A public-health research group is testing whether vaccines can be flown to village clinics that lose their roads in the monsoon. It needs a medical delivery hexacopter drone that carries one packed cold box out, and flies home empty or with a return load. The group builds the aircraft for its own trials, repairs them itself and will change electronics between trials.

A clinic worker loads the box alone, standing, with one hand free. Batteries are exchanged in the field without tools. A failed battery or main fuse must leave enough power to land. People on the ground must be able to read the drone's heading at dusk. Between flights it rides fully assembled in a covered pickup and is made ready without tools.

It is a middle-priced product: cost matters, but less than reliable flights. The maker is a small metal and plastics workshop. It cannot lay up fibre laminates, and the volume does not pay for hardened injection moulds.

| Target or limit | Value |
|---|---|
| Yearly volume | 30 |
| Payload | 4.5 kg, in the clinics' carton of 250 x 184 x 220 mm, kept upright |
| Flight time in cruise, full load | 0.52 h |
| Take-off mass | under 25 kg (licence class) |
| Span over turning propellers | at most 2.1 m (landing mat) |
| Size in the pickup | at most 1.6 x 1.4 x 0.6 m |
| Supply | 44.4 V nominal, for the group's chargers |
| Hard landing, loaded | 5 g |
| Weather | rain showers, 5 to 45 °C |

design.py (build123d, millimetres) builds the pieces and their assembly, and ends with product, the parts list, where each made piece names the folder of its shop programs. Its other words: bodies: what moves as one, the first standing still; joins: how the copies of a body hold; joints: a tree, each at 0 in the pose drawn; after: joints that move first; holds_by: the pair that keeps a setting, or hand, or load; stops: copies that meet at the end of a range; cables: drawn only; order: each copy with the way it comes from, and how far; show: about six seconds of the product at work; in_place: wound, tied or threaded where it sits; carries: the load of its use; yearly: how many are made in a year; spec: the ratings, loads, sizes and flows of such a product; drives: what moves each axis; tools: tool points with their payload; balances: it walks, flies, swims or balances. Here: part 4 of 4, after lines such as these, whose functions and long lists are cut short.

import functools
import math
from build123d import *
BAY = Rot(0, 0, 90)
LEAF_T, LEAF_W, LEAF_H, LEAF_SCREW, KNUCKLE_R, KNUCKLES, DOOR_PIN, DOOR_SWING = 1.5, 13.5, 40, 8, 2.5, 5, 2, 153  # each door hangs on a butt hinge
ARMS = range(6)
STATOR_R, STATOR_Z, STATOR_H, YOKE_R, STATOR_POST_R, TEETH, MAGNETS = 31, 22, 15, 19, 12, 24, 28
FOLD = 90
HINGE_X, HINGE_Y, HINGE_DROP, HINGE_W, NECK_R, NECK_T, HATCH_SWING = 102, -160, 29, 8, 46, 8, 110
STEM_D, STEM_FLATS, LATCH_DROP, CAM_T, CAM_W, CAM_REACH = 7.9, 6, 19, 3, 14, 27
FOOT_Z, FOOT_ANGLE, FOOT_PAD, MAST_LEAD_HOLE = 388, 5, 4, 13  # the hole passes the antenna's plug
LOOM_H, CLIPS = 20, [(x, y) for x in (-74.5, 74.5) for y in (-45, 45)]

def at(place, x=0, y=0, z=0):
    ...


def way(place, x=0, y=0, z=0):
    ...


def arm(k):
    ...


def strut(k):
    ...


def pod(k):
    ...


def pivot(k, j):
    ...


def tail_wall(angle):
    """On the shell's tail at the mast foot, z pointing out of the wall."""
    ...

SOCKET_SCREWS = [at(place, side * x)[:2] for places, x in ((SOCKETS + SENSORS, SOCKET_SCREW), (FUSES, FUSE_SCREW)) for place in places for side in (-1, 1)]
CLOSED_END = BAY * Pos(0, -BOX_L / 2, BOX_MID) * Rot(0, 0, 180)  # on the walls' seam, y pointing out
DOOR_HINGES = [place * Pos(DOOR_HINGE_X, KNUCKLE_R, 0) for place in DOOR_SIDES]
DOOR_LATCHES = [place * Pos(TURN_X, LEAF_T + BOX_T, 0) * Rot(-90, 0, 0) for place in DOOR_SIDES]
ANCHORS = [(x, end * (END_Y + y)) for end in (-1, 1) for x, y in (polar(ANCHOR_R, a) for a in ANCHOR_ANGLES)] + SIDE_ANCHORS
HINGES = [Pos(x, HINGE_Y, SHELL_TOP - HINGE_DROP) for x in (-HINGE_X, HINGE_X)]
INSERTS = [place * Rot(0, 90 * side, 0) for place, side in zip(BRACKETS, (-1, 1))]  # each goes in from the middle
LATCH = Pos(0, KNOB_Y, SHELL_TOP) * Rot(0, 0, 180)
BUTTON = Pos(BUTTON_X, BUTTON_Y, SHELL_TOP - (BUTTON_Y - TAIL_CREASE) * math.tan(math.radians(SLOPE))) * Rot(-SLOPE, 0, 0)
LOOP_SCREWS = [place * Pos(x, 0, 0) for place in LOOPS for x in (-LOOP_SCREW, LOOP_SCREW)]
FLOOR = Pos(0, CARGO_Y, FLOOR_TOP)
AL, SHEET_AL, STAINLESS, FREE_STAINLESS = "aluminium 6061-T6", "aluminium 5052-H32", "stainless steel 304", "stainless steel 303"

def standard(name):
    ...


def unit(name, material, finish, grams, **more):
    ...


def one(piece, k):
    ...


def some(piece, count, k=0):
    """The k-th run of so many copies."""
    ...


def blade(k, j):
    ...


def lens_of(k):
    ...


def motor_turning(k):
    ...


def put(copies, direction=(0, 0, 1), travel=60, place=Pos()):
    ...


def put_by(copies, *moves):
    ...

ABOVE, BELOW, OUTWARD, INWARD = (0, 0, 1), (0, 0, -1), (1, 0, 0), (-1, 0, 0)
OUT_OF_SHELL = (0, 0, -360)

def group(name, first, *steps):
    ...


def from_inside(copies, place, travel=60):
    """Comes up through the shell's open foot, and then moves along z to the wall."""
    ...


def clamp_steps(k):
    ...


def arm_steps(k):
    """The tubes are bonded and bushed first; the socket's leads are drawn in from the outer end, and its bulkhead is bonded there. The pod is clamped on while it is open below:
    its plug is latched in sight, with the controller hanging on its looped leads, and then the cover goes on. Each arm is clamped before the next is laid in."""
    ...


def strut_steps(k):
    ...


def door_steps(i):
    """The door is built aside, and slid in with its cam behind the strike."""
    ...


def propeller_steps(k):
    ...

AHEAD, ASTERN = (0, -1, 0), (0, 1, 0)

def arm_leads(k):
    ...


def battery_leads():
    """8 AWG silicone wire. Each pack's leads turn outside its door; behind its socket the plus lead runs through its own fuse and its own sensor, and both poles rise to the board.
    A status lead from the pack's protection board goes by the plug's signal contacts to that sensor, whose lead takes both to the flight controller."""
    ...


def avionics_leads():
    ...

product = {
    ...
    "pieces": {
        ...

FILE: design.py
        "Clamp dowel": standard("ISO2338 4x14"), "Foot nut": standard("ISO10511 M4"), "Leaf rivet": standard("RIVET 3x3"), "Clinch nut": standard("CLINCH M3"), "Hatch stud": {**standard("STUD M3x12"), "finish": "#2a2b2e paint"},
        **{name: standard("ISO10511 M3") for name in ("Hatch nut", "Ledge nut", "Loop nut")},
        "Washer": standard("ISO7089 M4"), "Foot spacer": unit("shim ring DIN 988, 6 x 12 x 1.4", STAINLESS, "stainless steel", 0.9), "Knob washer": standard("ISO7089 M8"),
        **{name: unit("wave spring washer 8.4 x 16 x 0.2, free height 1.7, 25 N as fitted", "stainless spring steel 301", "stainless steel", 0.2) for name in ("Wave washer", "Pivot wave washer")},
        "Shell screw": standard("ISO7380 M4x16"), "Foot screw": standard("ISO7380 M4x16"), "Ledge screw": standard("ISO7380 M3x12"), "Loop screw": standard("ISO7380 M3x10"),
        **{f"{name}, thread lock": standard(size) for size, names in {
            "ISO7380 M3x6": ["Pod peg screw"], "ISO7380 M3x8": ["Hub post screw", "Cover screw", "Board screw", "Floor screw", "Socket screw", "Ear screw", "Deck screw"], "ISO7380 M3x10": ["Lamp screw"],
            "ISO4762 M3x12": ["Cap screw"], "ISO4762 M3x20": ["Holder screw"], "ISO4762 M4x12": ["Skid screw"], "ISO4762 M4x10": ["Motor screw", "Tie screw"],
            "ISO7380 M4x10": ["Fitting screw", "Wall screw", "Cam screw", "Box post screw", "Clamp screw", "Hinge screw", "Strike screw"], "ISO7380 M5x10": ["Pivot screw"],
            "ISO4762 M4x25": ["Clamp bolt"], "ISO7380 M5x40": ["Cross bolt"]}.items() for name in names},
    },
    "bodies": {
        "frame": ["Lower plate-1"],
        **{f"rotor {k + 1}": [*motor_turning(k), one("Blade holder", k), one("Holder cap", k), *some("Holder screw, thread lock", 4, k), *some("Pivot bush", 2, k),
                              *some("Friction washer", 4, k), *some("Pivot wave washer", 2, k), *some("Pivot screw, thread lock", 2, k)] for k in ARMS},
        **{f"blade {k + 1}{'ab'[j]}": [blade(k, j)] for k in ARMS for j in (0, 1)},
        "hatch": ["Hatch-1", *some("Hatch stud", 6), *some("Hatch nut", 6), *some("Hinge arm", 2), *some("Torque hinge shaft", 2), "Latch block-1", "Knob seal-1", "Knob washer-1", "Wave washer-1"],
        "latch": ["Latch knob-1", "Latch cam-1", "Washer-1", "Cam screw, thread lock-1"],
        **{f"door {i + 1}": [*[one(piece, i) for piece in ("Box door", "Door trim", "Door stop", "Door hinge door leaf", "Door latch housing", "Door latch nut")], *some("Leaf rivet", 2, i)] for i in (0, 1)},
        **{f"door latch {i + 1}": [one("Door latch wing", i), one("Door latch cam", i)] for i in (0, 1)},
    },
    # Modules, clips and foam are held by adhesive tape (glue), plugs by their sprung contacts (press), and the straps by their buckles (tie)
    "joins": [
        *[join for k in ARMS for join in (
            [one("Root sleeve", k), one("Inner tube", k), "glue"], [one("Outer tube", k), one("Inner tube", k), "glue"], [one("Cross bush", k), one("Outer tube", k), "glue"],
            *[[grommet, one("Inner tube", k), "press"] for grommet in some("Tube grommet", 2, k)],
            [one("Clamp dowel", k), one("Tall clamp", k), "press"], [one("Clamp dowel", len(ARMS) + k), one("Short clamp", k), "press"],
            [one("Tall clamp cap", k), one("Root sleeve", k), "clamp"], [one("Short clamp cap", k), one("Root sleeve", k), "clamp"],
            [one("Arm bulkhead", k), one("Outer tube", k), "glue"], [one("Pod socket", k), one("Arm bulkhead", k), "glue"], [one("Arm seal", k), one("Arm bulkhead", k), "glue"],
            [one("Pod plug", k), one("Pod socket", k), "snap"], [one("Phase gasket", k), one("Motor plug", k), "glue"],
            [one("Motor plug", k), one("Motor base", k), "glue"], *[[bush, one("Blade holder", k), "press"] for bush in some("Pivot bush", 2, k)],
            [one("Pod cap", k), one("Outer tube", k), "clamp"], [one("Pod body", k), one("Outer tube", k), "clamp"],
            [one("Thermal pad", k), one("Pod cover", k), "glue"], [one("Speed controller", k), one("Thermal pad", k), "glue"],
            [one("Navigation lamp", k), one("Pod body", k), "glue"], [lens_of(k), one("Lamp housing", k), "glue"],
            [one("Arm socket", k), "Distribution board-1", "solder"], [one("Arm plug", k), one("Arm socket", k), "press"])],
        *[join for i in (0, 1) for join in (
            [one("Regulator socket", i), "Distribution board-1", "solder"], [one("Regulator plug", i), one("Regulator socket", i), "press"], [one("Regulator", i), "Deck-1", "glue"],
            [one("Side rail", i), "Battery tray-1", "glue"], [one("Belt park", i), "Shell-1", "glue"],
            [one("Battery plug", i), one("Battery socket", i), "press"], [one("Battery strap", i), "Battery tray-1", "tie"],
            [one("Battery strap", i), one("Battery", i), "tie"], [one("Battery pad", i), "Battery tray-1", "glue"], [one("Battery stop", i), one("Box wall", i), "glue"], [one("Door trim", i), one("Box door", i), "glue"],
            [one("Door stop", i), one("Box door", i), "glue"],
            # The hinge brackets are bonded and screwed with the hatch held in its place, which takes up the scatter of the moulding
            [one("Hinge bracket", i), "Shell-1", "glue"], [one("Torque hinge case", i), one("Hinge bracket", i), "glue"], [one("Torque hinge shaft", i), one("Hinge arm", i), "press"])],
        *[[nut, "Battery tray-1", "press"] for nut in some("Clinch nut", 18)], *[[stud, "Hatch-1", "press"] for stud in some("Hatch stud", 6)],
        *[[damper, plate, "snap"] for damper in some("Damper", 4) for plate in ("Deck-1", "Controller tray-1")],
        *[[clip, "Deck-1", "glue"] for clip in some("Cable clip", len(CLIPS))], ["Deck trim-1", "Deck-1", "snap"],
        *[[nut, "Shell-1", "glue"] for nut in some("Anchor nut", len(ANCHORS))],
        ["Hub grommet-1", "Lower plate-1", "snap"], *[[grommet, "Lower plate-1", "snap"] for grommet in some("Sensor grommet", 2)], ["Middle rail-1", "Battery tray-1", "glue"],
        ["Foot gasket-1", "Deck-1", "glue"], ["Shell socket-1", "Deck-1", "glue"], ["Shell plug-1", "Shell socket-1", "press"],
        ["Flight controller-1", "Controller tray-1", "glue"], ["Receiver-1", "Deck-1", "glue"], ["Telemetry radio-1", "Deck-1", "glue"],
        ["Drip tray-1", "Cargo floor-1", "rests"], ["Cargo sling-1", "Drip tray-1", "rests"], ["Cardboard outer-1", "Cargo sling-1", "rests"], ["Cold box lid-1", "Cold box-1", "rests"],
        *[[carton, under, "rests"] for carton, under in zip(some("Vial carton", 6), ["Cold box-1"] * 2 + some("Vial carton", 4))],
        *[[gel, "Cold box-1", "rests"] for gel in some("Side gel pack", 2)], ["Cold box-1", "Cardboard outer-1", "rests"],
        ["Top gel pack-1", "Vial carton-5", "rests"], ["Top gel pack-1", "Vial carton-6", "rests"], ["Data logger-1", "Vial carton-6", "rests"],
        ["Hatch gasket-1", "Shell-1", "glue"],
        ["Mast-1", "Mast foot-1", "glue"], ["Satellite antenna-1", "Mast-1", "glue"],
    ],
    "joints": [
        *[{"name": f"rotor {k + 1}", "type": "hinge", "on": "frame", "moves": f"rotor {k + 1}", "at": at(pod(k), z=STATOR_Z + STATOR_H / 2), "axis": way(pod(k), z=1)} for k in ARMS],
        *[{"name": f"fold {k + 1}{'ab'[j]}", "type": "hinge", "on": f"rotor {k + 1}", "moves": f"blade {k + 1}{'ab'[j]}", "at": at(pivot(k, j)), "axis": way(pod(k), z=1), "range": [-FOLD, FOLD],
           "holds_by": [one("Friction washer", 4 * k + 2 + j), blade(k, j)]} for k in ARMS for j in (0, 1)],
        {"name": "hatch", "type": "hinge", "on": "frame", "moves": "hatch", "at": at(HINGES[0], x=HINGE_X), "axis": OUTWARD, "range": [0, HATCH_SWING], "after": {"latch": 90},
         "holds_by": ["Torque hinge case-1", "Torque hinge shaft-1"]},
        {"name": "latch", "type": "hinge", "on": "hatch", "moves": "latch", "at": at(LATCH, z=-LATCH_DROP / 2), "axis": ABOVE, "range": [0, 90], "holds_by": ["Wave washer-1", "Latch knob-1"]},
        *[{"name": f"door {i + 1}", "type": "hinge", "on": "frame", "moves": f"door {i + 1}", "at": at(place), "axis": way(place, z=-1), "range": [0, DOOR_SWING], "after": {f"door latch {i + 1}": 90},
           "holds_by": "hand"} for i, place in enumerate(DOOR_HINGES)],
        *[{"name": f"door latch {i + 1}", "type": "hinge", "on": f"door {i + 1}", "moves": f"door latch {i + 1}", "at": at(place), "axis": way(place, z=1), "range": [0, 90],
           "holds_by": [one("Door latch housing", i), one("Door latch wing", i)]} for i, place in enumerate(DOOR_LATCHES)],
    ],
    "stops": [
        *[{"joint": f"fold {k + 1}{'ab'[j]}", "at": end, "between": [blade(k, j), one("Blade holder", k)]} for k in ARMS for j in (0, 1) for end in (-FOLD, FOLD)],
        *[{"joint": "latch", "at": end, "between": ["Latch cam-1", "Latch block-1"]} for end in (0, 90)],
        {"joint": "hatch", "at": 0, "between": ["Hatch-1", "Hatch gasket-1"]}, {"joint": "hatch", "at": HATCH_SWING, "between": ["Hinge arm-1", "Hinge bracket-1"]},
        *[stop for i in (0, 1) for stop in (
            {"joint": f"door {i + 1}", "at": 0, "between": [one("Box door", i), "Door strike-1"]},
            {"joint": f"door {i + 1}", "at": DOOR_SWING, "between": [one("Leaf rivet", 2 * i), one("Hinge screw, thread lock", 2 * i)]},
            *[{"joint": f"door latch {i + 1}", "at": end, "between": [one("Door latch cam", i), one("Door latch housing", i)]} for end in (0, 90)])],
    ],
    "drives": [{"joint": f"rotor {k + 1}", "by": [one("Motor stator", k), one("Motor rotor", k)], "rated": 1.9, "peak": 4.0, "speed": 36000} for k in ARMS],
    "tools": [{"on": "Cargo floor-1", "at": at(FLOOR), "payload_kg": 4.5}],
    "balances": True,
    "carries": [{"on": ["Cargo floor-1"], "newtons": 44}],
    # Rails:
    #   44.4 V (50.4 full): two 12S 16 Ah packs side by side, each behind its own 110 A plug, 125 A fuse and Hall sensor; 60 A in cruise, 75 A in hover (84 A when they are spent, at 39.6 V).
    #     With both packs the flight controller allows 150 A lasting and 340 A for 10 s, which is 170 A a path. It arms only if both packs report and both paths carry current.
    #     If a pack warns or falls silent, or its path's current drops out (fuse, plug, protection board), it counts that pack's charge as lost, allows 110 A lasting and 170 A for 10 s, and lands:
    #     the other pack, even when spent, carries the hover at 76% of its rating, and a 1.3 g gust (125 A) as a burst.
    #     Each path has its own 8 AWG pair, and each lead its own hole in J1 (plus) or J2 of the varnished board. The packs are taken out to be charged, and are plugged in equally full.
    #   5.2 V, 5 A, twice: one regulator on each of the fused XT30 outlets J9 and J10; both feed the flight controller, which feeds radios, antenna and sensors.
    #   12 V, 0.1 A: each speed controller feeds the lamp of its pod.
    # Motors 1 to 6: three 12 AWG phase leads and a keyed, hooded plug, sealed in the pod's roof, to the 80 A controller under it. Two 12 AWG wires from XT60 outlets J3 to J8, and a pulse lead from outputs 1 to 6,
    #   run inside the arm to a fixed socket at its end, which stands in the pod: the plug is latched there, and freed by its press tab, with the cover let down on the controller's looped leads.
    #   The motors have no brake and no encoder: the controller reads the angle from the windings.
    # Inputs of the flight controller: the bus voltage (divider on the board, J11); on a power port for each pack, its sensor's current and its protection board's cell voltages, temperature and state;
    #   control receiver, telemetry radio, and through the shell's plug the satellite receiver with compass and the arming button (two wires).
    # Stop: the arming button on the tail's slope and the radio's motor stop go to the safety co-processor, which takes the pulses from all six controllers without the main processor;
    #   pulling both battery plugs cuts the supply.
    # The small plugs at the flight controller, radios and regulators are part of their leads
    "cables": [*[cable for k in ARMS for cable in arm_leads(k)], *battery_leads(), *avionics_leads()],
    "order": [
        {"put": ["Lower plate-1"]}, put(["Hub grommet-1", *some("Sensor grommet", 2)]), *[step for k in ARMS for step in clamp_steps(k)],
        put(some("Battery socket", 2) + some("Main fuse", 2) + some("Current sensor", 2), BELOW), put(some("Socket screw, thread lock", len(SOCKET_SCREWS))),
        put(some("Box post", 6), BELOW), put(some("Box post screw, thread lock", 6)), put("Door strike-1", ASTERN, 30, BAY), put(some("Strike screw, thread lock", 2), ASTERN, 30, BAY),
        put(some("Hub post", 12) + some("Board post", 4)), put(some("Hub post screw, thread lock", 12) + some("Board screw, thread lock", 4), BELOW, 110),
        group("board", "Distribution board-1", put(some("Arm socket", 6) + some("Regulator socket", 2))),
        put("@board"), put(some("Board screw, thread lock", 4, 1)), put(some("Regulator plug", 2)),
        *[step for k in ARMS for step in arm_steps(k)], put(some("Hub wall", 6), ABOVE, 120),
        group("deck", "Deck-1", put(some("Damper", 4) + some("Floor post", 4) + some("Cable clip", len(CLIPS)) + ["Deck trim-1", "Foot gasket-1"]), put(some("Floor screw, thread lock", 4) + some("Aerial", 2), BELOW),
              put(some("Aerial nut", 2) + some("Regulator", 2) + ["Receiver-1", "Telemetry radio-1", "Shell socket-1"])),
        put("@deck", ABOVE, 140), put(some("Deck screw, thread lock", 24) + some("Hub post screw, thread lock", 12, 1)),
        put("Controller tray-1"), put("Flight controller-1"),
        *[step for i in (0, 1) for step in (group(f"box wall {i + 1}", one("Box wall", i), put(one("Battery stop", i), ASTERN, 260, BAY)), put_by(f"@box wall {i + 1}", at(BAY, y=-5), (0, 0, -120)))],
        put(some("Wall screw, thread lock", 4), AHEAD), put(some("Wall screw, thread lock", 4, 1), ASTERN), put(some("Wall screw, thread lock", 2, 4), ASTERN, 30, CLOSED_END),
        group("undercarriage", "Battery tray-1", *[put(some("Clinch nut", 3, k), BELOW, 40, strut(k)) for k in ARMS], put(some("Battery pad", 2) + some("Side rail", 2) + ["Middle rail-1"]),
              *[step for k in ARMS for step in strut_steps(k)]),
        put("@undercarriage", BELOW, 180), put(some("Skid", 2), BELOW), put(some("Skid screw, thread lock", 4) + some("Box post screw, thread lock", 2, 3), BELOW),
        *[put(one("Cross bolt, thread lock", k), ABOVE, 140, arm(k)) for k in ARMS],
        put(some("Tie", 2), BELOW, 160), put(some("Tie screw, thread lock", 4), BELOW, 160),
        put("Cargo floor-1"), put(some("Floor screw, thread lock", 4, 1)), put("Drip tray-1"), put_by("Shell plug-1", (0, 10, 0), (0, 0, 60)),
        group("cold box", "Cardboard outer-1", put("Cold box-1", ABOVE, 240), *[put(carton, ABOVE, 240) for carton in some("Vial carton", 6)], put(some("Side gel pack", 2), ABOVE, 240),
              put(["Top gel pack-1", "Data logger-1"]), put("Cold box lid-1"), {"put": ["Cargo sling-1"], "in_place": "threaded"}),

        # In use the cold box is lowered through the hatch by its sling, while the belt's ends hang on their parks; here it is set in its tray before the shell
        put("@cold box"), {"put": ["Cargo belt-1"], "in_place": "threaded"},
        group("hatch", "Hatch-1", put(some("Hatch stud", 6)), put("Latch block-1", BELOW), put(some("Hatch nut", 2, 2), BELOW), put("Knob seal-1"), put("Knob washer-1"), put("Wave washer-1")),
        group("shell", "Shell-1", *[put_by(nut, (0, 0, 15), (-x / 2, -y / 2, 0), (0, 0, -60)) for nut, (x, y) in zip(some("Anchor nut", len(ANCHORS)), ANCHORS)],
              put(some("Side loop", 2), INWARD), put(some("Loop screw", 4), INWARD), *[from_inside(nut, place) for nut, place in zip(some("Loop nut", 4), LOOP_SCREWS)],
              *[put_by(one("Belt park", i), (-60 * side, 0, 0), OUT_OF_SHELL) for i, side in enumerate((-1, 1))], from_inside("Arming button-1", BUTTON), put("Button nut-1", ABOVE, 30, BUTTON),
              put(some("Hinge bracket", 2) + ["Latch keeper-1"], BELOW, 360), put(some("Ledge screw", 6)), put(some("Ledge nut", 6), BELOW, 360), put("Hatch gasket-1"), put("@hatch"),
              put(some("Hinge arm", 2), BELOW, 360), put(some("Hatch nut", 4), BELOW, 360),
              *[from_inside([one("Torque hinge case", i), one("Torque hinge shaft", i)], place) for i, place in enumerate(INSERTS)],
              put("Latch knob-1"), *[put(copy, BELOW, 360) for copy in ("Latch cam-1", "Washer-1", "Cam screw, thread lock-1")],
              put("Mast foot-1", ASTERN), *[put(one("Foot screw", i), ABOVE, 40, tail_wall(side * FOOT_ANGLE)) for i, side in enumerate((-1, 1))],
              *[from_inside(copy, tail_wall(side * FOOT_ANGLE)) for i, side in enumerate((-1, 1)) for copy in (one("Washer", i + 1), one("Foot nut", i))],
              put("Mast-1"), put("Satellite antenna-1")),
        put(some("Foot spacer", len(ANCHORS))), put("@shell", ABOVE, 320), put(some("Shell screw", len(ANCHORS)), BELOW, 180),
        put(some("Battery", 2), ASTERN, 300, BAY), {"put": some("Battery strap", 2), "in_place": "threaded"},
        put(some("Battery plug", 2), ASTERN, 80, BAY),
        *door_steps(0), *door_steps(1),
        *[step for k in ARMS for step in propeller_steps(k)],
    ],
    "show": [
        *[{"move": {joint: angle, **{f"{door} {i + 1}": swing for i in (0, 1)}}, "seconds": seconds} for joint, angle, door, swing, seconds in (
            ("latch", 90, "door latch", 90, 0.5), ("hatch", HATCH_SWING, "door", DOOR_SWING, 1), ("hatch", 0, "door", 0, 1), ("latch", 0, "door latch", 0, 0.5))],
        {"light": True, "seconds": 0.3},
        {"move": {f"rotor {k + 1}": 1800 * (-1) ** k for k in ARMS}, "seconds": 3.5, "steady": True},
    ],
    # The take-off mass is 24 kg, of which 4.5 kg is the cold box that it carries. The watts are the mean draw in cruise, and the rpm those of hover.
    # The pieces weigh 18.8 kg, the harness 0.55 kg, and board copper, adhesives and paint 0.15 kg: 19.5 kg empty, and 24.0 kg with the full load.
    "spec": {"grams": 19500, "volts": 44.4, "watts": 2700, "run_hours": 0.52, "rpm": 3800, "use": "vehicle, outdoor"},
}
